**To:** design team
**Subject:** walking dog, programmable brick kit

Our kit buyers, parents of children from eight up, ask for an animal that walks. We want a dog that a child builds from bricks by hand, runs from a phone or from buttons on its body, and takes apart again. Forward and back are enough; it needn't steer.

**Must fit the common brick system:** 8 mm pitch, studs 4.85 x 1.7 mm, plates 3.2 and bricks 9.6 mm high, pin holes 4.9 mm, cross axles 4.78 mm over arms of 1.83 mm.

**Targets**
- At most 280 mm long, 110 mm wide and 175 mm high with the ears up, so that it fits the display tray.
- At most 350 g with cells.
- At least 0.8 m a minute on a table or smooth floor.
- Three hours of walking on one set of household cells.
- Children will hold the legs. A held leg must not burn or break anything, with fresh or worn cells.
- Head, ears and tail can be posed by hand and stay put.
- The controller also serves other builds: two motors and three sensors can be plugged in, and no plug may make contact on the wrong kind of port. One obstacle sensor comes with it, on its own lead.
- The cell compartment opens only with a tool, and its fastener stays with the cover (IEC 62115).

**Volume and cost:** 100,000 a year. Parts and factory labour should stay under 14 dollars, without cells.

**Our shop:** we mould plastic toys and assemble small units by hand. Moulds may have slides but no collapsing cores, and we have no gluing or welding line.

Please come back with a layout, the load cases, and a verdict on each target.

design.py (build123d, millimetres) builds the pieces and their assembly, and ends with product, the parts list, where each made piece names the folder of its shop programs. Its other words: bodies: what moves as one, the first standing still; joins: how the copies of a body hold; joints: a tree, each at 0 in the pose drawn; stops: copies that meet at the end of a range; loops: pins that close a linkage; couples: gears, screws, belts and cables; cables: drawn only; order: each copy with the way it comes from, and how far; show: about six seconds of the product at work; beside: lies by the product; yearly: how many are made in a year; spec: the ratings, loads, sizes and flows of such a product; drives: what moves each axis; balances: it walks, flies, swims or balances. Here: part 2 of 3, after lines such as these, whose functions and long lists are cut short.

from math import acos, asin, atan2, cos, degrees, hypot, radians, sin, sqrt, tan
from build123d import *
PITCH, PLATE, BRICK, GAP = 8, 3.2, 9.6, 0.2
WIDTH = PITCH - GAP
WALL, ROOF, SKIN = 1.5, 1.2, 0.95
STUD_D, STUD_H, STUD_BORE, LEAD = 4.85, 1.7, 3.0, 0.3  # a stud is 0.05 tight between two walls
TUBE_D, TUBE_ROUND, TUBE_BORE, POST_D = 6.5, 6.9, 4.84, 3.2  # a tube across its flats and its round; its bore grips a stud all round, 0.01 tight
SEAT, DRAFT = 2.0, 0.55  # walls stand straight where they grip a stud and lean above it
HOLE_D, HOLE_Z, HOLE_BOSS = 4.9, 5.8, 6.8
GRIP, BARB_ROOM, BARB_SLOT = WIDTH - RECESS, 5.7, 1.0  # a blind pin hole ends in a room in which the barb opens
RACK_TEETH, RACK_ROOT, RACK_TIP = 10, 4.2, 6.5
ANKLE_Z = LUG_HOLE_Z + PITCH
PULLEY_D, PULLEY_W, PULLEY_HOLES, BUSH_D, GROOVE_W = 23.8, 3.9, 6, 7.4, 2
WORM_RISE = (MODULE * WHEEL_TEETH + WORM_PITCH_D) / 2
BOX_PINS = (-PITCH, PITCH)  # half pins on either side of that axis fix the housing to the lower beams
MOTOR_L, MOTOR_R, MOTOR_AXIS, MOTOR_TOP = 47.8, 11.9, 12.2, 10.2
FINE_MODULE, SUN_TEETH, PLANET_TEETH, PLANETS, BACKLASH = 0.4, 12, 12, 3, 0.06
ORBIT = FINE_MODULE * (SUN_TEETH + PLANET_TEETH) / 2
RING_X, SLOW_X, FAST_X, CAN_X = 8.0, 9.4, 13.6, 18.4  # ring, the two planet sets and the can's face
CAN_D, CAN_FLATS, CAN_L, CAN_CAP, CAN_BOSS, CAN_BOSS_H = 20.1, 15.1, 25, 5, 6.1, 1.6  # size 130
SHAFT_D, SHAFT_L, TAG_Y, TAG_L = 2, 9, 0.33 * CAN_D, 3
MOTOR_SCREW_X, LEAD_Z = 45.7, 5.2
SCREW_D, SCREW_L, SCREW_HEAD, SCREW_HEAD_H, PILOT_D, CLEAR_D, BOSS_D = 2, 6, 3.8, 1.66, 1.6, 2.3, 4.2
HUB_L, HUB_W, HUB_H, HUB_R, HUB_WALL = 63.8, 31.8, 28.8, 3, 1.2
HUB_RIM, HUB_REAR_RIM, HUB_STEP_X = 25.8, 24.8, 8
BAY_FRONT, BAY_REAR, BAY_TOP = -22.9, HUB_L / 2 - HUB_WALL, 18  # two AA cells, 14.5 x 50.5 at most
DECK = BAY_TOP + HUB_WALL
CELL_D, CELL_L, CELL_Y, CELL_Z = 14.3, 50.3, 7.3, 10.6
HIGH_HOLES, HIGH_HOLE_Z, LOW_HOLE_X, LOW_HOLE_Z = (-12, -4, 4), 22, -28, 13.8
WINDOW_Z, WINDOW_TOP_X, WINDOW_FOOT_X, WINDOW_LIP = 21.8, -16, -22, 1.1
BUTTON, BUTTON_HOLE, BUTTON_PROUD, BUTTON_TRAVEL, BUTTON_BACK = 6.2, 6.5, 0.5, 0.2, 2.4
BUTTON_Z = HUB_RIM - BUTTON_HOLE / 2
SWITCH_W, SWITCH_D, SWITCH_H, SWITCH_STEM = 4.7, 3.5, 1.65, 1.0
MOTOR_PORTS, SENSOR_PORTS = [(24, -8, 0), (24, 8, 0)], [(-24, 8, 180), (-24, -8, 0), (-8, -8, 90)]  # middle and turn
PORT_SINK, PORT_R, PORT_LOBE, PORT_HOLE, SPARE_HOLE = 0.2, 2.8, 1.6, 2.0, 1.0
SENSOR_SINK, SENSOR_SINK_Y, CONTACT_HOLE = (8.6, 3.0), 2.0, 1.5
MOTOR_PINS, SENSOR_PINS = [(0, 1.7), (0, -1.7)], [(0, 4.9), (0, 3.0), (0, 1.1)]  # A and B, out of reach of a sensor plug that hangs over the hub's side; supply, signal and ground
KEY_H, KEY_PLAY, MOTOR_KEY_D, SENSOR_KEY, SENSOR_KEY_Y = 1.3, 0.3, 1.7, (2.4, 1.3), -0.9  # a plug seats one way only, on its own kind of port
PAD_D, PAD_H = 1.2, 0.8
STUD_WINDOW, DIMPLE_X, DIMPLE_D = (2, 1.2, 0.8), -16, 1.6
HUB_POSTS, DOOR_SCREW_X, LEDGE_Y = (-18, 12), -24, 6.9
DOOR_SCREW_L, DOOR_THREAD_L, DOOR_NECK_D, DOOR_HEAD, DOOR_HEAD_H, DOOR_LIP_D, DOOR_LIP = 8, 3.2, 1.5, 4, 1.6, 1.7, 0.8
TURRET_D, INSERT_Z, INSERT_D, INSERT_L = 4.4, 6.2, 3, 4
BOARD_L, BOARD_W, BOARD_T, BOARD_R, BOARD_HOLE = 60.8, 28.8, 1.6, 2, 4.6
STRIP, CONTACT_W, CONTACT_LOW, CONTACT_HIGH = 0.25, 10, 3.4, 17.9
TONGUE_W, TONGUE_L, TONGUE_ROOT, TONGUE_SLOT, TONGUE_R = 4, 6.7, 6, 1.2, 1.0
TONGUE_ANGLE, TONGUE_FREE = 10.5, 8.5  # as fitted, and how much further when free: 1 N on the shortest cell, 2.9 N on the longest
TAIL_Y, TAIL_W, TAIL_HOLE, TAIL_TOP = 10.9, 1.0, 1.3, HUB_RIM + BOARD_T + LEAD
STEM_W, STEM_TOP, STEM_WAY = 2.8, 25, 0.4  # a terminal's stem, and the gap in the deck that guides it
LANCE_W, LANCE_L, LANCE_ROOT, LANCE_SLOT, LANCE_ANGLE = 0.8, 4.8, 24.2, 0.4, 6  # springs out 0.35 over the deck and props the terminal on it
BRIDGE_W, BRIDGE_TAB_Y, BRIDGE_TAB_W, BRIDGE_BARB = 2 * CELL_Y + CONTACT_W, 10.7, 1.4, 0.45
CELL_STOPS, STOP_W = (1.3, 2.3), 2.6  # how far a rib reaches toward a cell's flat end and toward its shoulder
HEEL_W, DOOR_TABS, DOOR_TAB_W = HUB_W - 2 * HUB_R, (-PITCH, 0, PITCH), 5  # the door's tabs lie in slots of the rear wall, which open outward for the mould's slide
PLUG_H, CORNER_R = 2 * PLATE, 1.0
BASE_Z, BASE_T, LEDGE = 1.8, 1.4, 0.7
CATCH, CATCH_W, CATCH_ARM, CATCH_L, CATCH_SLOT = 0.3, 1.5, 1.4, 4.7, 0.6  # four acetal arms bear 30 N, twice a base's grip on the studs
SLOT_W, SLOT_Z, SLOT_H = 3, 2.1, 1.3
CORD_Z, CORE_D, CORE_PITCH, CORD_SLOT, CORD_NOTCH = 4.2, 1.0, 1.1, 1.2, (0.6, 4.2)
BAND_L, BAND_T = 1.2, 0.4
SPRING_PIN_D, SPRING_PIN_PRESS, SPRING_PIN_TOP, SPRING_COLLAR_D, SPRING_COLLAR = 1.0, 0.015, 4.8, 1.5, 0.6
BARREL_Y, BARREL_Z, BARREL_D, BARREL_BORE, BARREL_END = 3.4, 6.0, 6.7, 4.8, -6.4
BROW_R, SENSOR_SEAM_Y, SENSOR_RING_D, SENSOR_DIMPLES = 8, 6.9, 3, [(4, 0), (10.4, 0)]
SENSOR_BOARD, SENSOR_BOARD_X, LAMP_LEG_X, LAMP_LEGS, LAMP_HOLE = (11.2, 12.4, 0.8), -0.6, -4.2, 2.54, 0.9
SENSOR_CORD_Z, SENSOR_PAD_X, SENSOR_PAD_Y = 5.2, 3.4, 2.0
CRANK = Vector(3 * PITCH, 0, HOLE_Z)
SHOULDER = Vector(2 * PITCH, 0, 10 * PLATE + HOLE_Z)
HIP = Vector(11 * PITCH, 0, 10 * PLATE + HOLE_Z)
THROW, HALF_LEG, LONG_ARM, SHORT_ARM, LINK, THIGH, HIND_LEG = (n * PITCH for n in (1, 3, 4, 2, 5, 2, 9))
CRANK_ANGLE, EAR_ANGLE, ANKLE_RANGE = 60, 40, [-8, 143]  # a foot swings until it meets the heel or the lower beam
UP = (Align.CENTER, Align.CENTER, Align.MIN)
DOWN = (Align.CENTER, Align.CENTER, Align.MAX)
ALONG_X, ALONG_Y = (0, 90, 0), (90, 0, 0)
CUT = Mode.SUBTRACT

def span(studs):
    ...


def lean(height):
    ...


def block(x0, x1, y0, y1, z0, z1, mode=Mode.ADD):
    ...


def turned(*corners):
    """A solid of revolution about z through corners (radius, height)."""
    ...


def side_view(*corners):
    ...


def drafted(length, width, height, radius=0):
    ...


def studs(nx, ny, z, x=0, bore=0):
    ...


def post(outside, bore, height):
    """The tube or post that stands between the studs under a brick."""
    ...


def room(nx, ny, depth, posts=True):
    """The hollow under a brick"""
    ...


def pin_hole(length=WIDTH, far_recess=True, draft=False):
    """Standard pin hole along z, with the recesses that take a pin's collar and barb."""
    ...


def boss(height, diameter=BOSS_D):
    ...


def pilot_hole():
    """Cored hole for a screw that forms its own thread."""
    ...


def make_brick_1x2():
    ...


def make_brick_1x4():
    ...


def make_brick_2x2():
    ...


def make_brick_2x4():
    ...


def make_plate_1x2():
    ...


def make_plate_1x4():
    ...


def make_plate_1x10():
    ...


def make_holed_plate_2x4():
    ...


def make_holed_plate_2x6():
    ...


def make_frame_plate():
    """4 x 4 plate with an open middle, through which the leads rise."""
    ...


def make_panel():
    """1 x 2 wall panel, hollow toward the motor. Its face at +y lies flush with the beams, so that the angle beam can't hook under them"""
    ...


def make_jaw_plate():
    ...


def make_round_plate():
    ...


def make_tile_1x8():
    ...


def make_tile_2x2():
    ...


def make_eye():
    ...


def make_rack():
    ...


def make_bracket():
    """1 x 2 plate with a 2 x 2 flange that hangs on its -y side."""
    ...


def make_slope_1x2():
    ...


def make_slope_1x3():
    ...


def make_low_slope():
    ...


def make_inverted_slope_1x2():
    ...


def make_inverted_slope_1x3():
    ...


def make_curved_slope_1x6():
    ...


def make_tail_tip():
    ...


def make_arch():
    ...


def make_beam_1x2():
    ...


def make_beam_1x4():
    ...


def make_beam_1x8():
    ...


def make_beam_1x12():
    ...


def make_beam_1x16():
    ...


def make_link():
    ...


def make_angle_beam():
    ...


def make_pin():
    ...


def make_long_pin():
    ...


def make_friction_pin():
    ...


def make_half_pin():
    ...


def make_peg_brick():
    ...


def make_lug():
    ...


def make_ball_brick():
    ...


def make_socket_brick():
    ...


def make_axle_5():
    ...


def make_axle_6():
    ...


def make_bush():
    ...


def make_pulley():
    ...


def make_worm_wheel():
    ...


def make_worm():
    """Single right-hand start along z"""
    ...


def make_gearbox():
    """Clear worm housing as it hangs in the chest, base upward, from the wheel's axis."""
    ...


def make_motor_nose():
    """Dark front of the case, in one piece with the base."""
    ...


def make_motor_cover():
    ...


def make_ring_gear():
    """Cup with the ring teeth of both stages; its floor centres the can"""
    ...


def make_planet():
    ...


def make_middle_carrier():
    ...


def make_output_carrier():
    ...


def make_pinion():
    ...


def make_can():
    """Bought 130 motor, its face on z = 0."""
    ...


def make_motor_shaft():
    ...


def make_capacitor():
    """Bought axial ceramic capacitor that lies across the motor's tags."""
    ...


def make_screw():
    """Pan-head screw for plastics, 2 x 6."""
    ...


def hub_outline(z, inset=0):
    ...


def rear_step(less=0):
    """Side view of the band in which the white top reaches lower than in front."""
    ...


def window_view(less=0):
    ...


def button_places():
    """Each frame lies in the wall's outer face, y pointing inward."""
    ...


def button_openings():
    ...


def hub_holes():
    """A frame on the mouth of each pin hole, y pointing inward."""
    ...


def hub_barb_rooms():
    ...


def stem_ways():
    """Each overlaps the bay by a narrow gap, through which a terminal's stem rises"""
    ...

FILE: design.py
def make_hub_body():
    front, side, inner = -HUB_L / 2, HUB_W / 2, HUB_W / 2 - HUB_WALL
    hole_low, hole_high = LOW_HOLE_Z - WIDTH / 2, LOW_HOLE_Z + HOLE_BOSS / 2
    chamber = (front + HUB_WALL + BAY_FRONT - HUB_WALL) / 2, BAY_FRONT - front - 2 * HUB_WALL
    with BuildPart() as piece:
        extrude(hub_outline(PLATE), HUB_RIM - PLATE)
        with Locations((LOW_HOLE_X, 0, LOW_HOLE_Z)):  # rings of the low holes, proud of the corners
            Cylinder(WIDTH / 2 - 0.1, HUB_W - 0.1, rotation=ALONG_Y)
        with Locations(((BAY_FRONT + BAY_REAR) / 2, 0, PLATE)):  # cell bay
            add(drafted(BAY_REAR - BAY_FRONT, 2 * inner, BAY_TOP - PLATE, 1.5), mode=CUT)
        extrude(hub_outline(HUB_RIM, HUB_WALL), DECK - HUB_RIM, taper=DRAFT, mode=CUT)
        with Locations((chamber[0], 0, PLATE)):  # cores below and above the front holes
            add(drafted(chamber[1], 2 * inner, hole_low - PLATE, 1.8), mode=CUT)
        with Locations((chamber[0], 0, hole_high)):
            add(drafted(chamber[1] - 0.4, 2 * inner - 0.4, DECK - hole_high, 1.8), mode=CUT)
        with Locations((DOOR_SCREW_X, 0, PLATE)):  # the door's turret bears on the insert in its boss
            Box(TURRET_D, TURRET_D + 2 * GAP, INSERT_Z - PLATE, align=UP, mode=CUT)
        with Locations((DOOR_SCREW_X, 0, INSERT_Z)):
            add(boss(BAY_TOP - INSERT_Z, TURRET_D + GAP))
            Cylinder(INSERT_D / 2, INSERT_L + 0.6, align=UP, mode=CUT)
        for sign in (-1, 1):
            with Locations((HIGH_HOLES[1], sign * (LEDGE_Y + side - 0.5) / 2, DECK)):  # the block round the high holes is the board's ledge
                add(drafted(span(3) - 0.4, side - 0.5 - LEDGE_Y, HUB_RIM - DECK))
            with Locations((BAY_REAR - 0.7, sign * (BRIDGE_TAB_Y - 1), BAY_TOP)):  # the bridge's barbs catch over these
                Box(1.1, 2 + GAP, 2 * PLATE, mode=CUT)
            for wall, inward, reach in zip((BAY_FRONT, BAY_REAR), (1, -1), CELL_STOPS[::sign]):  # a knock ends on these ribs
                with BuildPart():
                    with Locations(Location((wall, sign * (BRIDGE_W / 2 + 0.15 + STOP_W / 2), BAY_TOP), (180, 0, 0))):
                        add(drafted(2 * (reach + lean(BAY_TOP - CELL_Z)), STOP_W, BAY_TOP - PLATE))
                    ramp = side_view((wall, PLATE + 1), (wall + inward * PITCH, BAY_TOP), (wall, BAY_TOP))
                    extrude(ramp, HUB_W, both=True, mode=Mode.INTERSECT)
        with Locations(*hub_holes()), Locations((0, GRIP / 2, 0)):
            add(pin_hole(GRIP, False), rotation=ALONG_Y, mode=CUT)
        add(hub_barb_rooms() + stem_ways(), mode=CUT)
        block(BAY_REAR, HUB_L / 2, -HEEL_W / 2, HEEL_W / 2, 0, PLATE)  # the rear wall runs down behind the door
        with Locations(*[(HUB_L / 2, y, PLATE - ROOF / 2) for y in DOOR_TABS]):
            Box(3 * HUB_WALL, DOOR_TAB_W + GAP, ROOF + GAP, mode=CUT)
        with Locations(*[(x, 0, DECK) for x in HUB_POSTS]):
            Hole(CLEAR_D / 2, HUB_WALL)
        extrude(rear_step(), HUB_W, both=True, mode=CUT)
        extrude(window_view(), HUB_W, both=True, mode=CUT)
        button_openings()
    return piece.part


def port_place(port, z=HUB_H):
    return Location((*port[:2], z), port[2])


def port_contacts():
    """For each port, where its contacts lie in the hub."""
    return [[tuple((port_place(port) * Pos(*pin)).position)[:2] for pin in pins] for ports, pins in ((MOTOR_PORTS, MOTOR_PINS), (SENSOR_PORTS, SENSOR_PINS)) for port in ports]


def motor_port(depth):
    """What is cut from a face at z = 0: a four-leaf recess with two contact holes, the key's hole and a small one that refuses the key."""
    with BuildPart() as port:
        with BuildSketch():
            Circle(PORT_R + 0.1)
            with PolarLocations(PORT_R, 4):
                Circle(PORT_LOBE)
        extrude(amount=-PORT_SINK)
        with Locations(*MOTOR_PINS):
            Cylinder(CONTACT_HOLE / 2, depth, align=DOWN)
        with Locations((PORT_R, 0)):
            Cylinder(PORT_HOLE / 2, depth, align=DOWN)
        with Locations((-PORT_R, 0)):
            Cylinder(SPARE_HOLE / 2, depth, align=DOWN)
    return port.part


def sensor_port(depth):
    """A long recess with three contact holes and the key's slot."""
    with BuildPart() as port:
        with BuildSketch(), Locations((0, SENSOR_SINK_Y)):
            SlotOverall(*SENSOR_SINK, rotation=90)
        extrude(amount=-PORT_SINK)
        with BuildSketch():
            with Locations(*SENSOR_PINS):
                Circle(CONTACT_HOLE / 2)
            with Locations((0, SENSOR_KEY_Y)):
                SlotOverall(*[size + KEY_PLAY for size in SENSOR_KEY])
        extrude(amount=-depth)
    return port.part


def stud_windows():
    """Small windows at the foot of the studs beside each port, cored through the roof; they stay empty"""
    width, deep, high = STUD_WINDOW
    with BuildPart() as window:
        with BuildSketch(Plane.XY.offset(high)):
            Circle(STUD_D / 2)
            with Locations((0, STUD_D / 2)):
                Rectangle(width, 2 * deep, mode=Mode.INTERSECT)
        extrude(amount=HUB_RIM + BOARD_T - HUB_H - high)
    rows = [port_place(port) for port in SENSOR_PORTS] + [port_place(port) * Rot(0, 0, 90) for port in MOTOR_PORTS]
    places = [row * Pos(x, PITCH / 2, 0) for row in rows for x in (-PITCH / 2, PITCH / 2)]
    places += [Location((-3.5 * PITCH, sign * 1.5 * PITCH, HUB_H), 90 - 90 * sign) for sign in (-1, 1)]
    return [place * window.part for place in places]


def make_hub_top():
    ceiling = HUB_RIM + BOARD_T
    with BuildPart() as piece:
        extrude(hub_outline(HUB_REAR_RIM), HUB_H - HUB_REAR_RIM, taper=DRAFT)
        fillet(piece.faces().sort_by(Axis.Z)[-1].edges(), 0.6)
        drop = HUB_RIM - HUB_REAR_RIM
        extrude(side_view((-HUB_L, HUB_RIM), (-HUB_L, HUB_REAR_RIM), (HUB_STEP_X + drop + 0.1, HUB_REAR_RIM), (HUB_STEP_X + 0.1, HUB_RIM)), HUB_W, both=True, mode=CUT)
        extrude(hub_outline(HUB_REAR_RIM, HUB_WALL), ceiling - HUB_REAR_RIM, mode=CUT)
        with Locations(*[(x, 0, DECK) for x in HUB_POSTS]):
            add(boss(ceiling - DECK))
            add(pilot_hole(), mode=CUT)
        with Locations(*[(x, y, ceiling) for x, y in contact_tails()]):  # room for the tails' solder
            Cylinder(1.3, 0.5, align=UP, mode=CUT)
        button_openings()
        studs(8, 4, HUB_H)
        for ports, opening in ((MOTOR_PORTS, motor_port), (SENSOR_PORTS, sensor_port)):
            with Locations(*map(port_place, ports)):
                add(opening(HUB_H - ceiling), mode=CUT)
        add(stud_windows(), mode=CUT)
        with Locations((DIMPLE_X, 0, HUB_H)):
            Hole(DIMPLE_D / 2, GAP)
    return piece.part


def make_hub_door():
    edge, roof, last_tube = BAY_REAR - 0.1, PLATE - ROOF, 3 * PITCH
    with BuildPart() as piece:
        extrude(hub_outline(0), PLATE)
        add(room(8, 4, roof), mode=CUT)
        for sign in (-1, 1):  # guides in the bay
            block(-16, 24, sign * (HUB_W / 2 - HUB_WALL - 0.15), sign * (HUB_W / 2 - HUB_WALL - 1.15), PLATE, PLATE + 1)
        for x, top in ((HUB_L / 2 - WALL, roof), (edge, PLATE)):  # room for the body's rear wall
            block(x, HUB_L / 2, -HEEL_W / 2 - 0.1, HEEL_W / 2 + 0.1, 0, top, CUT)
        tip = HUB_L / 2 - 0.1
        with Locations(*[(0, y, 0) for y in DOOR_TABS]):  # each tab has a lead-in
            add(extrude(side_view((edge, roof), (tip, roof), (tip, PLATE - LEAD), (tip - 2 * LEAD, PLATE), (edge, PLATE)), DOOR_TAB_W / 2, both=True, mode=Mode.PRIVATE))
        with BuildSketch():  # and behind it a rib that grips the last row of studs
            with Locations(*[(edge, y) for y in DOOR_TABS]):
                Rectangle(edge - last_tube - TUBE_D / 2, DOOR_TAB_W, align=(Align.MAX, Align.CENTER))
            with Locations((last_tube + PITCH / 2, 0)), GridLocations(1, PITCH, 1, 4):
                Circle(TUBE_BORE / 2, mode=CUT)
        extrude(amount=roof)
        with Locations((DOOR_SCREW_X, 0)):  # the undone screw's thread lies in this turret, caught behind its lip
            r = TURRET_D / 2
            add(turned((0, PLATE), (r, PLATE), (r - lean(INSERT_Z - PLATE), INSERT_Z), (0, INSERT_Z)))
        with Locations((DOOR_SCREW_X, 0, INSERT_Z)):
            CounterBoreHole(DOOR_LIP_D / 2, CLEAR_D / 2, INSERT_Z - roof - DOOR_LIP)
    return piece.part


def make_door_screw():
    """Bought captive pan-head screw M2 x 8. The factory turns its thread through the door's lip once; then its neck runs free there."""
    r, neck, head, start = SCREW_D / 2, DOOR_NECK_D / 2, DOOR_HEAD / 2, DOOR_THREAD_L - DOOR_SCREW_L
    with BuildPart() as piece:
        add(turned((0, -DOOR_SCREW_L), (neck, -DOOR_SCREW_L), (r, r - neck - DOOR_SCREW_L), (r, start), (neck, start), (neck, 0), (head, 0), (head, 0.7),
                   (head - 0.8, DOOR_HEAD_H), (0, DOOR_HEAD_H)))
        with Locations((0, 0, DOOR_HEAD_H)), PolarLocations(0, 2, angular_range=180):
            Box(2, 0.5, 1, align=DOWN, mode=CUT)
    return piece.part


def make_insert():
    """Bought brass heat-set insert M2."""
    with BuildPart() as piece:
        Cylinder(INSERT_D / 2, INSERT_L, align=DOWN)
        Hole(SCREW_D / 2)
    return piece.part


def make_port_contact():
    """Bought gold-plated pad that lifts a land of the board to just under the port's floor."""
    with BuildPart() as piece:
        Cylinder(PAD_D / 2, PAD_H, align=UP)
    return piece.part


def make_hub_window():
    with BuildPart() as piece:
        extrude(hub_outline(WINDOW_Z) - hub_outline(WINDOW_Z, HUB_WALL), HUB_RIM - WINDOW_Z)
        extrude(window_view(0.1), HUB_W, both=True, mode=Mode.INTERSECT)
        with BuildPart():  # a lip drops behind the front wall and its corners
            for z, top, inset in ((WINDOW_Z - WALL, WINDOW_Z, HUB_WALL + 0.15), (WINDOW_Z, WINDOW_Z + WINDOW_LIP, HUB_WALL - 0.1)):
                extrude(hub_outline(z, inset) - hub_outline(z, 2 * HUB_WALL + 0.1), top - z)
            block(LOW_HOLE_X + 2, HUB_L, -HUB_W, HUB_W, 0, HUB_H, CUT)
    return piece.part


def make_button():
    """Cap whose back lies on z = 0."""
    flange, face = BUTTON_BACK - HUB_WALL - LEAD, BUTTON_BACK + BUTTON_PROUD
    with BuildPart() as piece:
        Box(BUTTON + 1.5, BUTTON, flange, align=UP)
        block(-0.6, 0.6, -BUTTON / 2, BUTTON_HOLE / 2 - SWITCH_H - 0.15, -3, 0)  # a fin between deck and switch keeps it from tilting
        with BuildSketch(Plane.XY.offset(flange)):
            RectangleRounded(BUTTON, BUTTON, 1.2)
        extrude(amount=face - flange)
        with Locations((0, 0, face)), GridLocations(2.4, 1, 2, 1):
            Box(1, 4.6, 0.3, align=DOWN, mode=CUT)
    return piece.part


def make_switch():
    """Bought side-push tactile switch, its seat on z = 0 and its front on y = 0."""
    with BuildPart() as piece:
        Box(SWITCH_W, SWITCH_D, SWITCH_H, align=(Align.CENTER, Align.MIN, Align.MAX))
        block(-1.35, 1.35, 0, 1 + BUTTON_TRAVEL, -1.4, -0.3, CUT)
    return piece.part


def make_switch_stem():
    with BuildPart() as piece:
        block(-1.3, 1.3, -SWITCH_STEM, 1, -1.35, -0.35)
    return piece.part


def make_hub_board():
    with BuildPart() as piece:  # lies parts downward
        with BuildSketch():
            RectangleRounded(BOARD_L, BOARD_W, BOARD_R)
            with Locations(*[(x, 0) for x in HUB_POSTS]):
                Circle(BOARD_HOLE / 2, mode=CUT)
            with Locations(*contact_tails()):
                Circle(TAIL_HOLE / 2, mode=CUT)
        extrude(amount=BOARD_T)
    return piece.part


CONTACT_X = BAY_FRONT + lean(BAY_TOP - PLATE) + 0.02


def contact_tails():
    return [(CONTACT_X + STRIP / 2, sign * TAIL_Y) for sign in (-1, 1)]


def bridge_tab():
    outer, inner, barb = BRIDGE_TAB_Y, BRIDGE_TAB_Y - BRIDGE_TAB_W, DECK + 0.1
    return [(outer, CONTACT_HIGH), (outer, barb), (outer + BRIDGE_BARB, barb), (outer + BRIDGE_BARB, barb + LEAD), (outer - LEAD, barb + 2), (inner, barb + 2), (inner, CONTACT_HIGH)]


def terminal_stem(x):
    """Corners of a terminal's stem and its pointed tail, from +x to -x."""
    half = [(STEM_W / 2, CONTACT_HIGH), (STEM_W / 2, STEM_TOP - LEAD), (TAIL_W / 2, STEM_TOP + LEAD), (TAIL_W / 2, TAIL_TOP - 0.6), (TAIL_W / 2 - LEAD, TAIL_TOP)]
    return [(x + u, v) for u, v in half] + [(x - u, v) for u, v in half[::-1]]


def leaves(tongues, tail_x=None):
    """What is cut free on three sides and bent out: x, root, which way it points, width, length, slot, angle."""
    springs = [(x, TONGUE_ROOT, 1, TONGUE_W, TONGUE_L, TONGUE_SLOT, TONGUE_ANGLE) for x in tongues]
    return springs + [(tail_x, LANCE_ROOT, -1, LANCE_W, LANCE_L, LANCE_SLOT, LANCE_ANGLE)] * (tail_x is not None)


def contact(half_width, tongues, tail_x=None):
    """Leaf contact as stamped: y is the height in the hub, and each tongue rises toward its cell"""
    with BuildPart() as piece:
        with BuildSketch():
            with Locations((0, CONTACT_LOW)):
                RectangleRounded(2 * half_width, CONTACT_HIGH - CONTACT_LOW, LEAD, align=(Align.CENTER, Align.MIN))
            if tail_x is not None:  # a terminal hangs on the deck by the lance in its stem
                Polygon(*terminal_stem(tail_x), align=None)
                with Locations((tail_x, CONTACT_HIGH)):
                    Rectangle(STEM_W, 2 * LEAD)
            else:  # the bridge bows to snap its two tabs through the deck
                Polygon(*bridge_tab(), align=None)
                mirror(about=Plane.YZ)
            for x, root, way, width, length, slot, angle in leaves(tongues, tail_x):
                with Locations(Location((x, root), 90 - 90 * way)):
                    Rectangle(width + 2 * slot, leaf_flat(length, angle) + slot, align=(Align.CENTER, Align.MIN), mode=CUT)
        extrude(amount=STRIP)
        for x, root, way, width, length, slot, angle in leaves(tongues, tail_x):
            with BuildSketch(Plane.YZ.offset(x)):
                with BuildLine():
                    bend = JernArc((root, STRIP / 2), (way, 0), TONGUE_R + STRIP / 2, way * angle)
                    PolarLine(bend @ 1, length, 90 - way * (90 - angle))
                trace(line_width=STRIP)
            extrude(amount=width / 2, both=True)
    return piece.part


def leaf_flat(length, angle):
    return radians(angle) * (TONGUE_R + 0.43 * STRIP) + length


def make_plus_contact():
    return contact(CONTACT_W / 2, [0], CELL_Y - TAIL_Y)


def make_minus_contact():
    return contact(CONTACT_W / 2, [0], TAIL_Y - CELL_Y)


def make_bridge_contact():
    return contact(BRIDGE_W / 2, [-CELL_Y, CELL_Y])


def make_cell():
    """IEC R6 (AA) cell."""
    r = CELL_D / 2
    with BuildPart() as piece:
        add(turned((0, 0), (r - 0.4, 0), (r, 0.5), (r, CELL_L - 1.7), (r - 0.4, CELL_L - 1.2), (2.55, CELL_L - 1.2), (2.55, CELL_L), (0, CELL_L)))
    return piece.part


# ---------------------------------------------------------------- plug and sensor
def catches(nx):
    """For each snap window a frame in the middle of its inner wall, x pointing outward, and how far along that wall it lies."""
    turns, along = ((0, 180), PITCH / 2) if nx == 2 else ((90, 270), 5)
    return [(Rot(0, 0, turn) * Pos(span(2) / 2 - WALL, 0, 0), sign * along) for turn in turns for sign in (-1, 1)]


def snap_base(nx):
    """Floor that closes a shell from below; a slot leaves each catch on a springy arm"""
    top, foot, arm = BASE_Z + BASE_T, SLOT_Z + 0.05, -0.05 - CATCH_ARM
    barb = extrude(side_view((arm, foot), (CATCH, foot), (CATCH, foot + GAP), (-0.05, top), (arm, top)), CATCH_W / 2, both=True)
    with BuildPart() as base:
        with Locations((0, 0, BASE_Z)):
            Box(span(nx) - 2 * WALL - 0.1, span(2) - 2 * WALL - 0.1, BASE_T, align=UP)
        for wall, along in catches(nx):
            sign, tip = along / abs(along), abs(along) + SLOT_W / 2 - 0.1
            with Locations(wall):
                block(arm - CATCH_SLOT, arm, sign * (tip - CATCH_L), sign * tip, BASE_Z, top, CUT)
                block(arm - CATCH_SLOT, 0, sign * tip, sign * (tip + 1), BASE_Z, top, CUT)
                with Locations((0, sign * (tip - CATCH_W / 2), 0)):
                    add(barb)
    return base.part


def shell_openings(nx, cord_z):
    """The snap windows of a shell, and the slot for its flat lead."""
    with BuildPart() as openings:
        for wall, along in catches(nx):
            with Locations(wall):
                block(-GAP, WALL + GAP, along - SLOT_W / 2, along + SLOT_W / 2, SLOT_Z, SLOT_Z + SLOT_H)
        with Locations((span(nx) / 2, 0, cord_z)):
            Box(2 * (WALL + GAP), 3 * CORE_PITCH + LEAD, CORD_SLOT)
    return openings.part


def make_plug_shell():
    inner = span(2) / 2 - WALL
    with BuildPart() as piece:
        add(drafted(span(2), span(2), PLUG_H, CORNER_R))
        fillet(piece.faces().sort_by(Axis.Z)[-1].edges(), 0.6)
        add(room(2, 2, PLUG_H - ROOF, False), mode=CUT)
        with PolarLocations(inner, 2, 90):  # ledges that bear the base when the plug is pressed on
            block(-LEDGE, GAP, -3, 3, BASE_Z + BASE_T + 0.05, PLUG_H - ROOF)
        add(shell_openings(2, CORD_Z), mode=CUT)
        studs(2, 2, PLUG_H)
        with Locations((span(2) / 2, 0, CORD_Z - CORD_SLOT / 2)):
            Box(2 * CORD_NOTCH[0], CORD_NOTCH[1], PLUG_H, align=UP, mode=CUT)
        with Locations((0, 0, PLUG_H)):  # no second plug stacks on it
            add(motor_port(ROOF), mode=CUT)
    return piece.part


def plug_base(pins, key, key_at):
    """The key stands further out than the pins, and they are guided by the studs before they reach the port"""
    edge, lobe = span(2) / 2 - WALL - 0.05, PITCH / 2 - STUD_D / 2 - 0.1
    with BuildPart() as piece:
        add(snap_base(2))
        with BuildSketch():
            Circle(TUBE_D / 2)
            Rectangle(2 * edge, CATCH_ARM)  # a rib under the arms' roots
            with Locations(*pins, key_at):
                Circle(lobe)
        extrude(amount=BASE_Z)
        with BuildSketch(), Locations(key_at):
            add(key)
        extrude(amount=-KEY_H, taper=10 * DRAFT)
        with Locations(*[Location(pin, (180, 0, 0)) for pin in pins]):
            CounterBoreHole((SPRING_PIN_D - SPRING_PIN_PRESS) / 2, SPRING_COLLAR_D / 2 + 0.05, SPRING_COLLAR)
    return piece.part


def make_plug_base():
    return plug_base(MOTOR_PINS, Circle(MOTOR_KEY_D / 2), (PORT_R, 0))


def make_sensor_plug_base():
    return plug_base(SENSOR_PINS, SlotOverall(*SENSOR_KEY), (0, SENSOR_KEY_Y))


def make_spring_pin():
    """Bought spring contact pin, drawn pressed in by 0.5 of its 1.3; its collar bears the spring's force, and a barb keeps it in."""
    r, collar, pad = SPRING_PIN_D / 2, SPRING_COLLAR_D / 2, HUB_RIM + BOARD_T + PAD_H - HUB_H
    return turned((0, pad), (0.2, pad), (0.35, pad + GAP), (0.35, GAP), (collar, GAP), (collar, SPRING_COLLAR), (r, SPRING_COLLAR),
                  (r, 1), (r + 0.04, 1), (r, 1.5), (r, SPRING_PIN_TOP), (0, SPRING_PIN_TOP))


def make_lead_band(cores):
    """Bought band, crimped on a lead just inside its slot so that no pull reaches the solder"""
    width = (cores - 1) * CORE_PITCH + CORE_D
    with BuildPart() as piece:
        with BuildSketch(Plane.YZ):
            SlotOverall(width + 2 * BAND_T, CORE_D + 2 * BAND_T)
            SlotOverall(width, CORE_D, mode=CUT)
        extrude(amount=-BAND_L)
    return piece.part


def make_sensor_shell():
    front = -span(3) / 2
    with BuildPart() as piece:
        add(drafted(span(3), span(2), BRICK, CORNER_R))
        with BuildSketch(Plane.XZ) as brow:
            Polygon((front, 0), (-front, 0), (-front, BRICK), (front + PITCH - 1, BRICK), (front, BARREL_Z), align=None)
            fillet(brow.vertices().group_by(Axis.Y)[-1].sort_by(Axis.X)[0], BROW_R)
        extrude(amount=PITCH, both=True, mode=Mode.INTERSECT)
        with Locations(*[(front, sign * SENSOR_SEAM_Y, 0) for sign in (-1, 1)]):  # seams beside the face
            Box(2 * GAP, GAP, BRICK, align=UP, mode=CUT)
        with Locations(*[(front + 0.1, y, BARREL_Z) for y in (-BARREL_Y, BARREL_Y)]):
            Cylinder(BARREL_D / 2, PITCH, rotation=ALONG_X, align=UP)
        with BuildPart(mode=CUT):  # the front stays solid round the barrels
            add(room(3, 2, BRICK - ROOF, False))
            block(front, BARREL_END, -PITCH, PITCH, BASE_Z + BASE_T, BRICK, CUT)
            for y in (-PITCH / 2, PITCH / 2):  # two ledges bear the base at the back
                block(-front - WALL - LEDGE, -front, y - 1, y + 1, BASE_Z + BASE_T + 0.05, BRICK, CUT)
        with Locations(*[(0, y, BARREL_Z) for y in (-BARREL_Y, BARREL_Y)]):
            r, floor, inside = BARREL_BORE / 2, BARREL_END - ROOF, BARREL_END + GAP
            add(turned((0, front), (r, front), (r - 0.3, floor), (1.6, floor), (1.6, inside), (0, inside)), rotation=ALONG_X, mode=CUT)
        add(shell_openings(3, SENSOR_CORD_Z), mode=CUT)
        studs(2, 2, BRICK, x=PITCH / 2)
        r = SENSOR_RING_D / 2
        add(turned((r - LEAD, BRICK), (r - LEAD, BRICK - GAP), (r, BRICK - GAP), (r, BRICK)), mode=CUT)
        with Locations(*[(x, y, BRICK) for x, y in SENSOR_DIMPLES]):
            Hole(DIMPLE_D / 2, LEAD)
    return piece.part


def make_sensor_base():
    stop = SENSOR_BOARD_X + SENSOR_BOARD[0] / 2 + 0.1
    with BuildPart() as piece:
        add(snap_base(3))
        with GridLocations(PITCH, 1, 2, 1):
            add(post(TUBE_D, TUBE_BORE, BASE_Z))
        block(stop, stop + 1, -4, 4, BASE_Z + BASE_T, BASE_Z + BASE_T + SENSOR_BOARD[2])
    return piece.part


def lamp_legs():
    return [(LAMP_LEG_X - SENSOR_BOARD_X, side * BARREL_Y + leg * LAMP_LEGS / 2) for side in (-1, 1) for leg in (-1, 1)]


def make_sensor_board():
    with BuildPart() as piece:
        with BuildSketch():
            Rectangle(*SENSOR_BOARD[:2])
            with Locations(*lamp_legs()):
                Circle(LAMP_HOLE / 2, mode=CUT)
        extrude(amount=SENSOR_BOARD[2])
    return piece.part


def make_lamp():
    """Bought 3 mm lamp or phototransistor, looking along -x, its legs bent down and cropped."""
    leg, foot = LAMP_LEG_X - BARREL_END, BASE_Z + BASE_T + 0.1 - BARREL_Z
    with BuildPart() as piece:
        Cylinder(1.9, 1, rotation=ALONG_X, align=UP)
        Cylinder(1.5, 2.7, rotation=ALONG_X, align=DOWN)
        with Locations((-2.7, 0, 0)):
            Sphere(1.5, rotation=ALONG_X)
        for y in (-LAMP_LEGS / 2, LAMP_LEGS / 2):
            block(1, leg + 0.25, y - 0.25, y + 0.25, -0.25, 0.25)
            block(leg - 0.25, leg + 0.25, y - 0.25, y + 0.25, foot, 0)
    return piece.part


# ---------------------------------------------------------------- the pose
def toward(angle, length):
    return Vector(length * cos(radians(angle)), 0, length * sin(radians(angle)))


def heading(start, end):
    return degrees(atan2(end.Z - start.Z, end.X - start.X))


def apex(a, from_a, b, from_b):
    """The joint of two links hung from a and b, on the left of the line from a to b."""
    base = (b - a).length
    return a + toward(heading(a, b) + degrees(acos((from_a ** 2 + base ** 2 - from_b ** 2) / (2 * from_a * base))), from_a)


class Side:
    """The joints of one side's linkage; sign is -1 on the near side."""

    def __init__(self, sign, crank_angle):
        self.sign, self.crank_angle = sign, crank_angle
        self.crank_pin = CRANK + toward(crank_angle, THROW)
        self.elbow = apex(SHOULDER, LONG_ARM, self.crank_pin, HALF_LEG)
        self.ankle = self.crank_pin * 2 - self.elbow
        self.corner = self.elbow + toward(heading(SHOULDER, self.elbow) + 90, SHORT_ARM)
        self.knee = apex(HIP, THIGH, self.corner, LINK)
        self.front_angle, self.hind_angle = heading(self.ankle, self.elbow), heading(self.knee, HIP)

    def at(self, point, row, angle=0):
        """A frame on a joint, row studs out from the middle, its x turned up by angle."""
        return BODY * Pos(point.X, self.sign * row * PITCH, point.Z) * Rot(0, -angle, 0)

    def front(self, x, z, turn=0):
        return self.at(self.crank_pin, 3.5, self.front_angle) * Location((x * PITCH, 0, z * PLATE - HOLE_Z), turn)

    def hind(self, x, z, turn=0, row=2.5):
        return self.at(HIP, row, self.hind_angle) * Location((x * PITCH, 0, z * PLATE - HOLE_Z), turn)

    def foot(self, row, z=0, turn=0):
        return self.at(self.ankle, row, -NOD) * Location((0, 0, z * PLATE - ANKLE_Z), turn)


NEAR, FAR = SIDES = Side(-1, CRANK_ANGLE), Side(1, CRANK_ANGLE + 180)
# The body nods until the far side's front sole and hind toes both stand on the floor.
TOE = HIP + toward(FAR.hind_angle, GAP / 2 + lean(RACK_TIP) - HIND_LEG) + toward(FAR.hind_angle + 90, BRICK - HOLE_Z + RACK_TIP)
NOD = degrees(asin(-(ANKLE_Z + PLATE) / (TOE - FAR.ankle).length)) - heading(FAR.ankle, TOE)
BODY = Pos(0, 0, -TOE.X * sin(radians(NOD)) - TOE.Z * cos(radians(NOD))) * Rot(0, -NOD, 0)


def grid(x, y, level, turn=0):
    """A brick's place on the body: its middle in studs, its underside in plates."""
    return BODY * Location((x * PITCH, y * PITCH, level * PLATE), turn)


def pair(x, y, level, turn=0):
    return [grid(x, side.sign * y, level, turn) for side in SIDES]


FLAT, ACROSS, ENDWISE, OVER = Rot(*ALONG_Y), Rot(0, 0, 90), Rot(*ALONG_X), Rot(180, 0, 0)
EAR_PIVOT = Vector(-3 * PITCH, 0, 21 * PLATE + HOLE_Z)
FRAME_PINS = [Vector(x * PITCH, 0, HOLE_Z) for x in (7, 8)]
WORM_AXIS = BODY * Pos(CRANK + Vector(0, 0, WORM_RISE))
MOTOR = WORM_AXIS * Pos(2 * PITCH + GAP / 2, 0, 0)
CAN = MOTOR * Pos(CAN_X, 0, 0) * Rot(0, -90, 0) * ACROSS
PLANET_PLACES = [MOTOR * Pos(x, 0, 0) * ENDWISE * Rot(0, 0, 360 * k / PLANETS) * Location((ORBIT, 0, 0), 180 / PLANET_TEETH)
                 for x in (SLOW_X, FAST_X) for k in range(PLANETS)]
TAIL_PINS = [Vector(x * PITCH, 0, HIP.Z) for x in (12, 14)]
HUB = grid(8, 0, 13)
SENSOR_X, SENSOR_Y, LOOP_L, LOOP_R = 100, 62, 64, 14
SENSOR = Pos(SENSOR_X, SENSOR_Y, 0)
SWITCHES = [HUB * place * Pos(0, BUTTON_BACK + SWITCH_STEM, HUB_RIM - BUTTON_Z) for place in button_places()]
PLUG_PINS = [MOTOR_PINS, SENSOR_PINS]
PADS = [HUB * Pos(x, y, HUB_RIM + BOARD_T) for contacts in port_contacts() for x, y in contacts]
PLUGS = [HUB * port_place(MOTOR_PORTS[0]), SENSOR * Pos(0, 2 * LOOP_R, PLUG_H + STUD_H) * OVER]
PLUG_BAND = Pos(span(2) / 2 - WALL - 0.05, 0, CORD_Z)

if __name__ == "__main__":
    beam_1x4, brick_1x2, brick_2x2, brick_2x4 = make_beam_1x4(), make_brick_1x2(), make_brick_2x2(), make_brick_2x4()
    plate_1x2, plate_2x4, plate_2x6, rack = make_plate_1x2(), make_holed_plate_2x4(), make_holed_plate_2x6(), make_rack()
    slope_1x3, low_slope, heel, curve = make_slope_1x3(), make_low_slope(), make_inverted_slope_1x2(), make_curved_slope_1x6()
    ball_brick, socket_brick, snap_pin, peg_brick = make_ball_brick(), make_socket_brick(), make_pin(), make_peg_brick()
    lug, pulley, friction_pin, screw, plate_1x4 = make_lug(), make_pulley(), make_friction_pin(), make_screw(), make_plate_1x4()
    half_pin = make_half_pin()

    def copies(piece, places):
        return [place * piece for place in places]

    assembly = Compound(children=[
        # frame
        *copies(make_beam_1x12(), pair(7, 1.5, 0)),  # Lower beam
        *copies(beam_1x4, pair(8, 0.5, 0)),  # Short beam
        *copies(friction_pin, [s.at(hole, 1) for s in SIDES for hole in FRAME_PINS]),  # Friction pin
        *copies(beam_1x4, pair(3, 1.5, 3)),  # Short beam
        *copies(heel, pair(1, 1.5, 6, 180)),  # Yellow inverted slope
        *copies(brick_1x2, pair(3, 1.5, 6)),  # Azure brick 1x2
        *copies(plate_1x4, pair(2, 1.5, 9)),  # Plate 1x4
        *copies(brick_1x2, pair(12, 1.5, 3) + pair(12, 1.5, 6)),  # Azure brick 1x2
        *copies(plate_1x2, pair(12, 1.5, 9)),  # Plate 1x2
        *copies(make_panel(), [grid(6, s.sign * 1.5, 3, 90 - 90 * s.sign) for s in SIDES]),  # Panel
        *copies(make_beam_1x16(), pair(8, 1.5, 10)),  # Upper beam
        *copies(make_inverted_slope_1x3(), pair(14.5, 1.5, 7)),  # Lime inverted slope
        # shoulders
        *copies(plate_2x4, [grid(1, 0, 13, 90), grid(3, 0, 13, 90)]),  # Holed plate 2x4
        *copies(make_slope_1x2(), pair(1, 1.5, 14, 180)),  # Lime slope
        *copies(brick_1x2, pair(3, 1.5, 14)),  # Azure brick 1x2
        grid(3, 0, 14) * brick_2x2,  # Black brick-1
        *copies(slope_1x3, pair(2.5, 1.5, 17, 180)),  # Yellow slope
        grid(3, 0, 17, 180) * ball_brick,  # Ball brick-1
        *copies(low_slope, pair(3.5, 1, 20, 180)),  # Low slope
        # back and rump
        grid(8, 0, 22, 90) * make_arch(),  # Arch-1
        grid(14, 0, 13) * make_frame_plate(),  # Frame plate-1
        grid(12.5, 0, 14, 90) * make_brick_1x4(),  # Lime brick-1
        grid(12.5, 0, 17, 90) * rack,  # Rack-1
        *copies(slope_1x3, pair(14.5, 1.5, 14)),  # Yellow slope
        grid(15, 0, 14) * make_tile_2x2(),  # Azure tile-1

        grid(15.5, 0, 12, 90) * plate_1x2,  # Plate 1x2-3
        grid(16, 0, 9) * ball_brick,  # Ball brick-2
        # tail
        grid(20, 0, 9, 180) * socket_brick,  # Socket brick-1
        grid(19.5, 0, 12, 90) * plate_1x2,  # Plate 1x2-4
        grid(21, 0, 11) * make_tail_tip(),  # Tail tip-1
        # head
        grid(-6, 0, 15) * make_jaw_plate(),  # Jaw plate-1
        grid(-4, 0, 16) * plate_2x6,  # Holed plate 2x6-1
        *copies(brick_2x4, [grid(-6, 0, 17), grid(-3, 0, 17, 90)]),  # Yellow brick 2x4
        grid(-1, 0, 17) * socket_brick,  # Socket brick-2
        *copies(make_round_plate(), pair(-7.5, 0.5, 20)),  # Nose
        *copies(make_bracket(), [grid(-5, -0.5, 20), grid(-5, 0.5, 20, 180)]),  # Bracket
        *copies(make_eye(), [grid(-5, 0, 18.5, turn) * Pos(0, -PITCH - PLATE / 2, 0) * FLAT for turn in (0, 180)]),  # Eye
        grid(-3, 0, 20, 90) * plate_2x4,  # Holed plate 2x4-3
        grid(-1.5, 0, 20, 90) * plate_1x2,  # Plate 1x2-5
        grid(-5.5, 0, 21, 180) * low_slope,  # Low slope-3
        *copies(brick_1x2, [grid(-4.5, 0, 21, 90), grid(-1.5, 0, 21, 90)]),  # Yellow brick 1x2
        grid(-3, 0, 21) * brick_2x2,  # Black brick-2
        *copies(make_beam_1x2(), pair(-3, 1.5, 21)),  # Ear beam
        grid(-3, 0, 24, 90) * plate_2x4,  # Holed plate 2x4-4
        *copies(half_pin, [s.at(EAR_PIVOT, 2, EAR_ANGLE) * Rot(0, 0, 90 + 90 * s.sign) for s in SIDES]),  # Half pin
        *copies(curve, [s.at(EAR_PIVOT, 2, EAR_ANGLE) * Rot(-90 * s.sign, 0, 0) * Pos(2.5 * PITCH, 0, 0) for s in SIDES]),  # Curved slope
        # tie under the tail's ball brick
        grid(13, 0.5, 10) * beam_1x4,  # Short beam-5
        *copies(friction_pin, [FAR.at(hole, 1) for hole in TAIL_PINS]),  # Friction pin
        grid(14, 0.5, 9) * plate_1x2,  # Plate 1x2-6
        grid(15, 0.5, 8) * plate_1x4,  # Plate 1x4-3
        # worm drive
        BODY * Pos(CRANK) * make_gearbox(),  # Gearbox-1
        *copies(half_pin, [s.at(CRANK + Vector(x, 0, 0), 1, 90) * Rot(0, 0, 90 - 90 * s.sign) for s in SIDES for x in BOX_PINS]),  # Half pin
        WORM_AXIS * ENDWISE * make_worm(),  # Worm-1
        WORM_AXIS * Pos(PITCH / 2, 0, 0) * make_axle_5(),  # Worm axle-1
        WORM_AXIS * Pos((PULLEY_W - span(4)) / 2, 0, 0) * ENDWISE * make_bush(),  # Bush-1
        NEAR.at(CRANK, 0, CRANK_ANGLE) * FLAT * make_worm_wheel(),  # Worm wheel-1
        NEAR.at(CRANK, 0, CRANK_ANGLE) * ACROSS * make_axle_6(),  # Crank axle-1
        *copies(pulley, [s.at(CRANK, row, CRANK_ANGLE) * FLAT for s in SIDES for row in (2.25, 2.75)]),  # Pulley
        # links
        *copies(snap_pin, [s.at(SHOULDER, 2, 90) for s in SIDES]),  # Black pin
        *copies(make_angle_beam(), [s.at(SHOULDER, 2.5, heading(SHOULDER, s.elbow)) * FLAT for s in SIDES]),  # Angle beam
        *copies(make_link(), [s.at(s.corner, 3.5, heading(s.corner, s.knee)) * FLAT for s in SIDES]),  # Link
        *copies(snap_pin, [s.at(joint, 3, 90) for s in SIDES for joint in (s.crank_pin, s.elbow, s.corner)]),  # Grey pin
        # front legs
        *copies(make_beam_1x8(), [s.front(0, 0) for s in SIDES]),  # Leg beam
        *copies(curve, [s.front(1, 3, 180) for s in SIDES]),  # Curved slope
        *copies(heel, [s.front(-2, -3) for s in SIDES]),  # Yellow inverted slope
        *copies(make_long_pin(), [s.at(s.ankle, 3, 90) * Rot(0, 0, 90 + 90 * s.sign) for s in SIDES]),  # Ankle pin
        *copies(lug, [s.foot(row) for s in SIDES for row in (2.5, 4.5)]),  # Lug
        *copies(plate_2x6, [s.foot(3, -1, 90) for s in SIDES]),  # Holed plate 2x6
        # hind legs
        *copies(make_plate_1x10(), [s.hind(-4, -1) for s in SIDES]),  # Plate 1x10
        *copies(peg_brick, [s.hind(x, 0, 90 + way * s.sign) for s in SIDES for x, way in ((0, 90), (-2, -90))]),  # Peg brick
        *copies(make_brick_1x4(), [s.hind(-5, 0) for s in SIDES]),  # Azure brick 1x4
        *copies(brick_2x4, [s.hind(-8, 0, 90, row=3) for s in SIDES]),  # Azure brick 2x4
        *copies(make_tile_1x8(), [s.hind(-4, 3) for s in SIDES]),  # Grey tile
        *copies(rack, [s.hind(-8.5, 3, 90, row=3) for s in SIDES]),  # Rack
        # motor unit
        MOTOR * make_motor_nose(),  # Motor nose-1
        MOTOR * make_motor_cover(),  # Motor cover-1
        MOTOR * Pos(RING_X, 0, 0) * ENDWISE * make_ring_gear(),  # Ring gear-1
        MOTOR * Pos(SLOW_X - 0.1, 0, 0) * ENDWISE * make_output_carrier(),  # Output carrier-1
        MOTOR * Pos(FAST_X - 0.1, 0, 0) * ENDWISE * make_middle_carrier(),  # Middle carrier-1
        *copies(make_planet(), PLANET_PLACES),  # Planet
        MOTOR * Pos(FAST_X, 0, 0) * ENDWISE * make_pinion(),  # Pinion-1
        CAN * make_can(),  # Motor-1
        CAN * make_motor_shaft(),  # Motor shaft-1
        MOTOR * Pos(CAN_X + CAN_L + TAG_L - 0.75, 0, -1.25) * make_capacitor(),  # Capacitor-1
        MOTOR * Pos(MOTOR_SCREW_X, 0, SEAT - MOTOR_AXIS) * OVER * screw,  # Screw-1
        # hub
        HUB * make_hub_body(),  # Hub body-1
        HUB * make_hub_top(),  # Hub top-1
        HUB * make_hub_door(),  # Hub door-1
        HUB * make_hub_window(),  # Hub window-1
        HUB * Pos(0, 0, HUB_RIM + BOARD_T) * OVER * make_hub_board(),  # Hub board-1
        *copies(make_button(), [HUB * place * Pos(0, BUTTON_BACK, 0) * FLAT for place in button_places()]),  # Button
        *copies(make_switch(), SWITCHES),  # Switch
        *copies(make_switch_stem(), SWITCHES),  # Switch stem
        HUB * Plane((CONTACT_X, -CELL_Y, 0), (0, 1, 0), (1, 0, 0)).location * make_plus_contact(),  # Plus contact-1
        HUB * Plane((CONTACT_X, CELL_Y, 0), (0, 1, 0), (1, 0, 0)).location * make_minus_contact(),  # Minus contact-1
        HUB * Plane((BAY_FRONT + BAY_REAR - CONTACT_X, 0, 0), (0, -1, 0), (-1, 0, 0)).location * make_bridge_contact(),  # Bridge contact-1
        *copies(make_cell(), [HUB * Pos((BAY_FRONT + BAY_REAR) / 2, s.sign * CELL_Y, CELL_Z) * Rot(0, 90 * s.sign, 0) * Pos(0, 0, -CELL_L / 2) for s in SIDES]),  # Cell
        *copies(screw, [HUB * Pos(x, 0, BAY_TOP) * OVER for x in HUB_POSTS]),  # Screw
        HUB * Pos(DOOR_SCREW_X, 0, INSERT_Z) * OVER * make_insert(),  # Insert-1
        HUB * Pos(DOOR_SCREW_X, 0, SEAT) * OVER * make_door_screw(),  # Door screw-1
        *copies(make_port_contact(), PADS),  # Port contact
        # plugs and sensor
        *copies(make_plug_shell(), PLUGS),  # Plug shell
        PLUGS[0] * make_plug_base(),  # Plug base-1
        PLUGS[1] * make_sensor_plug_base(),  # Sensor plug base-1
        *copies(make_spring_pin(), [plug * Pos(x, y, 0) for plug, pins in zip(PLUGS, PLUG_PINS) for x, y in pins]),  # Spring pin
        SENSOR * make_sensor_shell(),  # Sensor shell-1
        SENSOR * make_sensor_base(),  # Sensor base-1
        SENSOR * Pos(SENSOR_BOARD_X, 0, BASE_Z + BASE_T) * make_sensor_board(),  # Sensor board-1
        SENSOR * Pos(BARREL_END, -BARREL_Y, BARREL_Z) * make_lamp(),  # Infrared lamp-1
        SENSOR * Pos(BARREL_END, BARREL_Y, BARREL_Z) * make_lamp(),  # Phototransistor-1
        *copies(make_lead_band(2), [PLUGS[0] * PLUG_BAND, MOTOR * Pos(MOTOR_L - ROOF - 0.05, 0, LEAD_Z)]),  # Motor lead band
        *copies(make_lead_band(3), [PLUGS[1] * PLUG_BAND, SENSOR * Pos(span(3) / 2 - WALL - 0.05, 0, SENSOR_CORD_Z)]),  # Sensor lead band
    ])

# ---------------------------------------------------------------- what each piece is
LIME, YELLOW, AZURE, GREEN, ORANGE = (f"{colour} plastic" for colour in ("#a6d934", "#eeb42e", "#45cdec", "#3fa34d", "#f08a3c"))
WHITE, GREY, DARK, BLACK, IVORY = (f"{colour} plastic" for colour in ("#f6f6f6", "#b4b4b6", "#63656a", "#1c1c1e", "#e4e0d0"))
CLEAR, CLEAR_BLUE, SMOKED = "clear", "clear light blue", "clear dark grey"
POM = "acetal (POM)"
MOULDED = {
    "ABS": [
        ("Upper beam", "beam_1x16", LIME), ("Lower beam", "beam_1x12", LIME), ("Leg beam", "beam_1x8", LIME), ("Short beam", "beam_1x4", LIME),
        ("Ear beam", "beam_1x2", DARK), ("Azure brick 1x2", "brick_1x2", AZURE), ("Yellow brick 1x2", "brick_1x2", YELLOW),
        ("Azure brick 1x4", "brick_1x4", AZURE), ("Lime brick", "brick_1x4", LIME), ("Black brick", "brick_2x2", BLACK),
        ("Azure brick 2x4", "brick_2x4", AZURE), ("Yellow brick 2x4", "brick_2x4", YELLOW),
        ("Plate 1x2", "plate_1x2", WHITE), ("Plate 1x4", "plate_1x4", WHITE), ("Plate 1x10", "plate_1x10", WHITE),
        ("Holed plate 2x4", "holed_plate_2x4", YELLOW), ("Holed plate 2x6", "holed_plate_2x6", YELLOW), ("Frame plate", "frame_plate", GREY),
        ("Jaw plate", "jaw_plate", GREY), ("Nose", "round_plate", BLACK), ("Grey tile", "tile_1x8", GREY), ("Azure tile", "tile_2x2", AZURE),
        ("Eye", "eye", WHITE), ("Rack", "rack", WHITE), ("Bracket", "bracket", WHITE),
        ("Lime slope", "slope_1x2", LIME), ("Yellow slope", "slope_1x3", YELLOW), ("Low slope", "low_slope", YELLOW),
        ("Yellow inverted slope", "inverted_slope_1x2", YELLOW), ("Lime inverted slope", "inverted_slope_1x3", LIME),
        ("Curved slope", "curved_slope_1x6", LIME), ("Tail tip", "tail_tip", LIME), ("Arch", "arch", AZURE),
        ("Link", "link", GREEN), ("Angle beam", "angle_beam", GREEN), ("Peg brick", "peg_brick", GREY), ("Lug", "lug", BLACK),
        ("Panel", "panel", LIME), ("Ball brick", "ball_brick", DARK), ("Bush", "bush", "#e6d21e plastic"),
        ("Motor nose", "motor_nose", DARK), ("Motor cover", "motor_cover", GREY),
        ("Hub body", "hub_body", GREY), ("Hub top", "hub_top", WHITE), ("Hub door", "hub_door", GREY), ("Button", "button", "#3c3c3e plastic"),
        ("Plug shell", "plug_shell", GREY), ("Sensor shell", "sensor_shell", GREY)],
    "PC": [("Socket brick", "socket_brick", CLEAR_BLUE), ("Pulley", "pulley", CLEAR_BLUE), ("Gearbox", "gearbox", CLEAR), ("Hub window", "hub_window", SMOKED)],
    POM: [
        ("Grey pin", "pin", "#d2d2d4 plastic"), ("Black pin", "pin", BLACK), ("Ankle pin", "long_pin", IVORY), ("Friction pin", "friction_pin", BLACK),
        ("Half pin", "half_pin", BLACK), ("Worm axle", "axle_5", GREY), ("Crank axle", "axle_6", BLACK), ("Worm wheel", "worm_wheel", DARK),
        ("Ring gear", "ring_gear", WHITE), ("Middle carrier", "middle_carrier", WHITE), ("Output carrier", "output_carrier", ORANGE),
        ("Plug base", "plug_base", GREY), ("Sensor plug base", "sensor_plug_base", GREY), ("Sensor base", "sensor_base", GREY)],
    "PA6": [("Worm", "worm", GREY), ("Planet", "planet", IVORY)],
}
DC_MOTOR, TACT_SWITCH = "small brushed DC motor 130, 3 V, 18000 rpm, knurled shaft", "side-push tactile switch 4.7 x 3.5, surface mount, 12 V 50 mA"
PIECES = {name: {"folder": folder, "material": material, "finish": finish} for material, rows in MOULDED.items() for name, folder, finish in rows} | {
    "Pinion": {"folder": "pinion", "material": "brass C360", "finish": "brass"},
    "Hub board": {"folder": "hub_board", "material": "FR4"},
    "Sensor board": {"folder": "sensor_board", "material": "FR4"},
    **{f"{kind} contact": {"folder": f"{kind.lower()}_contact", "material": "stainless spring steel 301", "finish": "nickel", "flexible": True} for kind in ("Plus", "Minus", "Bridge")},
    "Motor": {"bought": DC_MOTOR, "material": "steel", "finish": "zinc steel", "grams": 16.6},
    "Motor shaft": {"bought": DC_MOTOR, "material": "steel", "finish": "steel", "grams": 0.27},
    "Capacitor": {"bought": "axial ceramic capacitor 100 nF 50 V", "material": "ceramic", "finish": "#d9a441 plastic", "grams": 0.02},
    "Switch": {"bought": TACT_SWITCH, "material": "steel", "finish": "steel", "grams": 0.05},
    "Switch stem": {"bought": TACT_SWITCH, "material": "PA6", "finish": BLACK, "grams": 0.01},
    "Spring pin": {"bought": "spring contact pin 1.0 x 5.9 with solder tail, 2 A, 0.6 N", "material": "brass", "finish": "gold", "grams": 0.035},
    "Port contact": {"bought": "surface-mount contact pad 1.2 x 0.8 for spring pins, 2 A", "material": "brass", "finish": "gold", "grams": 0.008},
    "Infrared lamp": {"bought": "infrared LED 3 mm, 940 nm, 1.2 V 20 mA", "material": "epoxy", "finish": "#1d56c8 plastic", "grams": 0.12},
    "Phototransistor": {"bought": "phototransistor 3 mm, 940 nm, 30 V", "material": "epoxy", "finish": BLACK, "grams": 0.12},
    **{f"{unit} lead band": {"bought": f"crimp band for a flat lead of {cores} cores", "material": "brass", "finish": "brass", "grams": grams}
       for unit, cores, grams in (("Motor", 2, 0.025), ("Sensor", 3, 0.035))},
    "Cell": {"bought": "CELL AA", "grams": 23},
    "Screw": {"bought": "TAPPING 2x6"},
    "Insert": {"bought": "INSERT M2x4"},
    "Door screw": {"bought": "captive pan head screw M2 x 8 with a waisted shank", "material": "steel", "finish": "zinc steel", "grams": 0.26,
                   "threads": [{"male": True, "d": SCREW_D, "pitch": 0.4, "from": [0, 0, DOOR_THREAD_L - DOOR_SCREW_L], "to": [0, 0, -DOOR_SCREW_L]}]},
}
# The pins bend at their slits; of a socket brick only the two prongs do
for springy in ("Grey pin", "Black pin", "Ankle pin", "Friction pin", "Half pin", "Socket brick"):
    PIECES[springy]["flexible"] = True

# ---------------------------------------------------------------- how it goes together
JOINS = []


def point(frame, x=0, y=0, z=0):
    return list((frame * Pos(x, y, z)).position)


def way(frame, x, y, z):
    return list((frame * Pos(x, y, z)).position - frame.position)


ABOVE, BELOW, AHEAD, BEHIND, SIDEWAYS = (way(BODY, *v) for v in ((0, 0, 1), (0, 0, -1), (-1, 0, 0), (1, 0, 0), (0, 1, 0)))


def put(copy, source=None, *holders, join="press", travel=30, held=None):
    """One step of the build: the copy or group comes from source and joins its holders; held names a group's own part."""
    JOINS.extend([held or copy, holder, join] for holder in holders)
    return {"put": [copy], "from": source, "travel": travel} if source else {"put": [copy]}


def group(name, *steps):
    return {"group": name, "steps": list(steps)}


def both(steps):
    """The same steps on the near side (copy 1) and on the far side (copy 2)."""
    return [step for n, side in enumerate(SIDES, 1) for step in steps(n, side, [0, side.sign, 0])]


def front_leg(n, side, out):
    top, back, inward = way(side.front(0, 0), 0, 0, 1), way(side.front(0, 0), 0, 0, -1), [0, -side.sign, 0]
    return [group(f"front leg {n}", put(f"Leg beam-{n}"), put(f"Curved slope-{n + 2}", top, f"Leg beam-{n}"),
                  put(f"Yellow inverted slope-{n + 2}", back, f"Leg beam-{n}"), put(f"Ankle pin-{n}", inward),
                  put(f"Lug-{2 * n - 1}", inward, f"Ankle pin-{n}", join="snap"), put(f"Lug-{2 * n}", out),
                  put(f"Holed plate 2x6-{n + 1}", [0, 0, -1], f"Lug-{2 * n - 1}", f"Lug-{2 * n}")),
            put(f"@front leg {n}", out, travel=60)]


def hind_leg(n, side, out):
    front, spine = way(side.hind(0, 0), 0, 0, 1), f"Plate 1x10-{n}"
    bricks = [f"Peg brick-{2 * n - 1}", f"Peg brick-{2 * n}", f"Azure brick 1x4-{n}", f"Azure brick 2x4-{n}"]
    return [group(f"hind leg {n}", put(spine), *[put(copy, front, spine) for copy in bricks],
                  put(f"Grey tile-{n}", front, *bricks), put(f"Rack-{n + 1}", front, bricks[-1])),
            put(f"@hind leg {n}", out, f"Upper beam-{n}", join="snap", held=bricks[0])]


def linkage(n, side, out):
    return [put(f"Pulley-{2 * n - 1}", out, "Crank axle-1"), put(f"Pulley-{2 * n}", out, "Crank axle-1"),
            put(f"Grey pin-{3 * n - 2}", out, f"Pulley-{2 * n - 1}", join="snap"),
            put(f"Black pin-{n}", out, f"Upper beam-{n}", join="snap"), put(f"Angle beam-{n}", out),
            *[put(f"Grey pin-{3 * n - k}", out, f"Angle beam-{n}", join="snap") for k in (1, 0)],
            *hind_leg(n, side, out), put(f"Link-{n}", out, f"Peg brick-{2 * n}", join="snap"), *front_leg(n, side, out)]


def plug(n, base, pins, band):
    top, underside = (way(PLUGS[n - 1], 0, 0, z) for z in (1, -1))
    return group(f"plug {n}", put(base), *[put(f"Spring pin-{k}", underside, base) for k in pins], put(band, top), put(f"Plug shell-{n}", top, base, join="snap"))


MOTOR_STEPS = group(
    "motor", group("can", {"put": ["Motor-1", "Motor shaft-1"]}, put("Pinion-1", AHEAD, "Motor shaft-1"), put("Capacitor-1", BELOW, "Motor-1", join="solder")),
    group("gearing", put("Output carrier-1"), *[put(f"Planet-{k}", BEHIND) for k in (1, 2, 3)], put("Middle carrier-1", BEHIND),
          *[put(f"Planet-{k}", BEHIND) for k in (4, 5, 6)], put("Ring gear-1", BEHIND)),
    put("Motor nose-1"), put("@gearing", BEHIND, travel=50), put("@can", BEHIND, travel=50), put("Motor lead band-2", BEHIND),
    put("Motor cover-1", BEHIND, travel=40), put("Screw-1", BELOW))
HUB_STEPS = group(
    "hub", put("Hub body-1"), put("Insert-1", BELOW, "Hub body-1"), *[put(f"{kind} contact-1", BELOW, "Hub body-1", join="snap") for kind in ("Plus", "Minus", "Bridge")],
    *[put(f"Button-{k}", ABOVE) for k in (1, 2, 3, 4)], put("Hub window-1", ABOVE),
    group("board", put("Hub board-1"), *[put(f"Switch-{k}", BELOW, "Hub board-1", join="solder") | {"put": [f"Switch-{k}", f"Switch stem-{k}"]} for k in (1, 2, 3, 4)],
          *[put(f"Port contact-{k}", ABOVE, "Hub board-1", join="solder") for k in range(1, len(PADS) + 1)]),
    put("@board", ABOVE, "Plus contact-1", "Minus contact-1", join="solder", held="Hub board-1"),
    put("Hub top-1", ABOVE), put("Screw-2", BELOW), put("Screw-3", BELOW), put("Cell-1", BELOW), put("Cell-2", BELOW),
    {"put": ["Hub door-1"], "path": [way(BODY, -WALL, 0, 0), way(BODY, 0, 0, -20)]}, put("Door screw-1", BELOW))
SENSOR_STEPS = group(
    "sensor", group("optics", put("Sensor board-1"), *[put(copy, [0, 0, 1], "Sensor board-1", join="solder") for copy in ("Infrared lamp-1", "Phototransistor-1")]),
    put("Sensor shell-1"), {"put": ["@optics"], "path": [[4.6, 0, 0], [0, 0, -15]]}, put("Sensor lead band-2", [0, 0, -1]),
    put("Sensor base-1", [0, 0, -1], "Sensor shell-1", join="snap"))
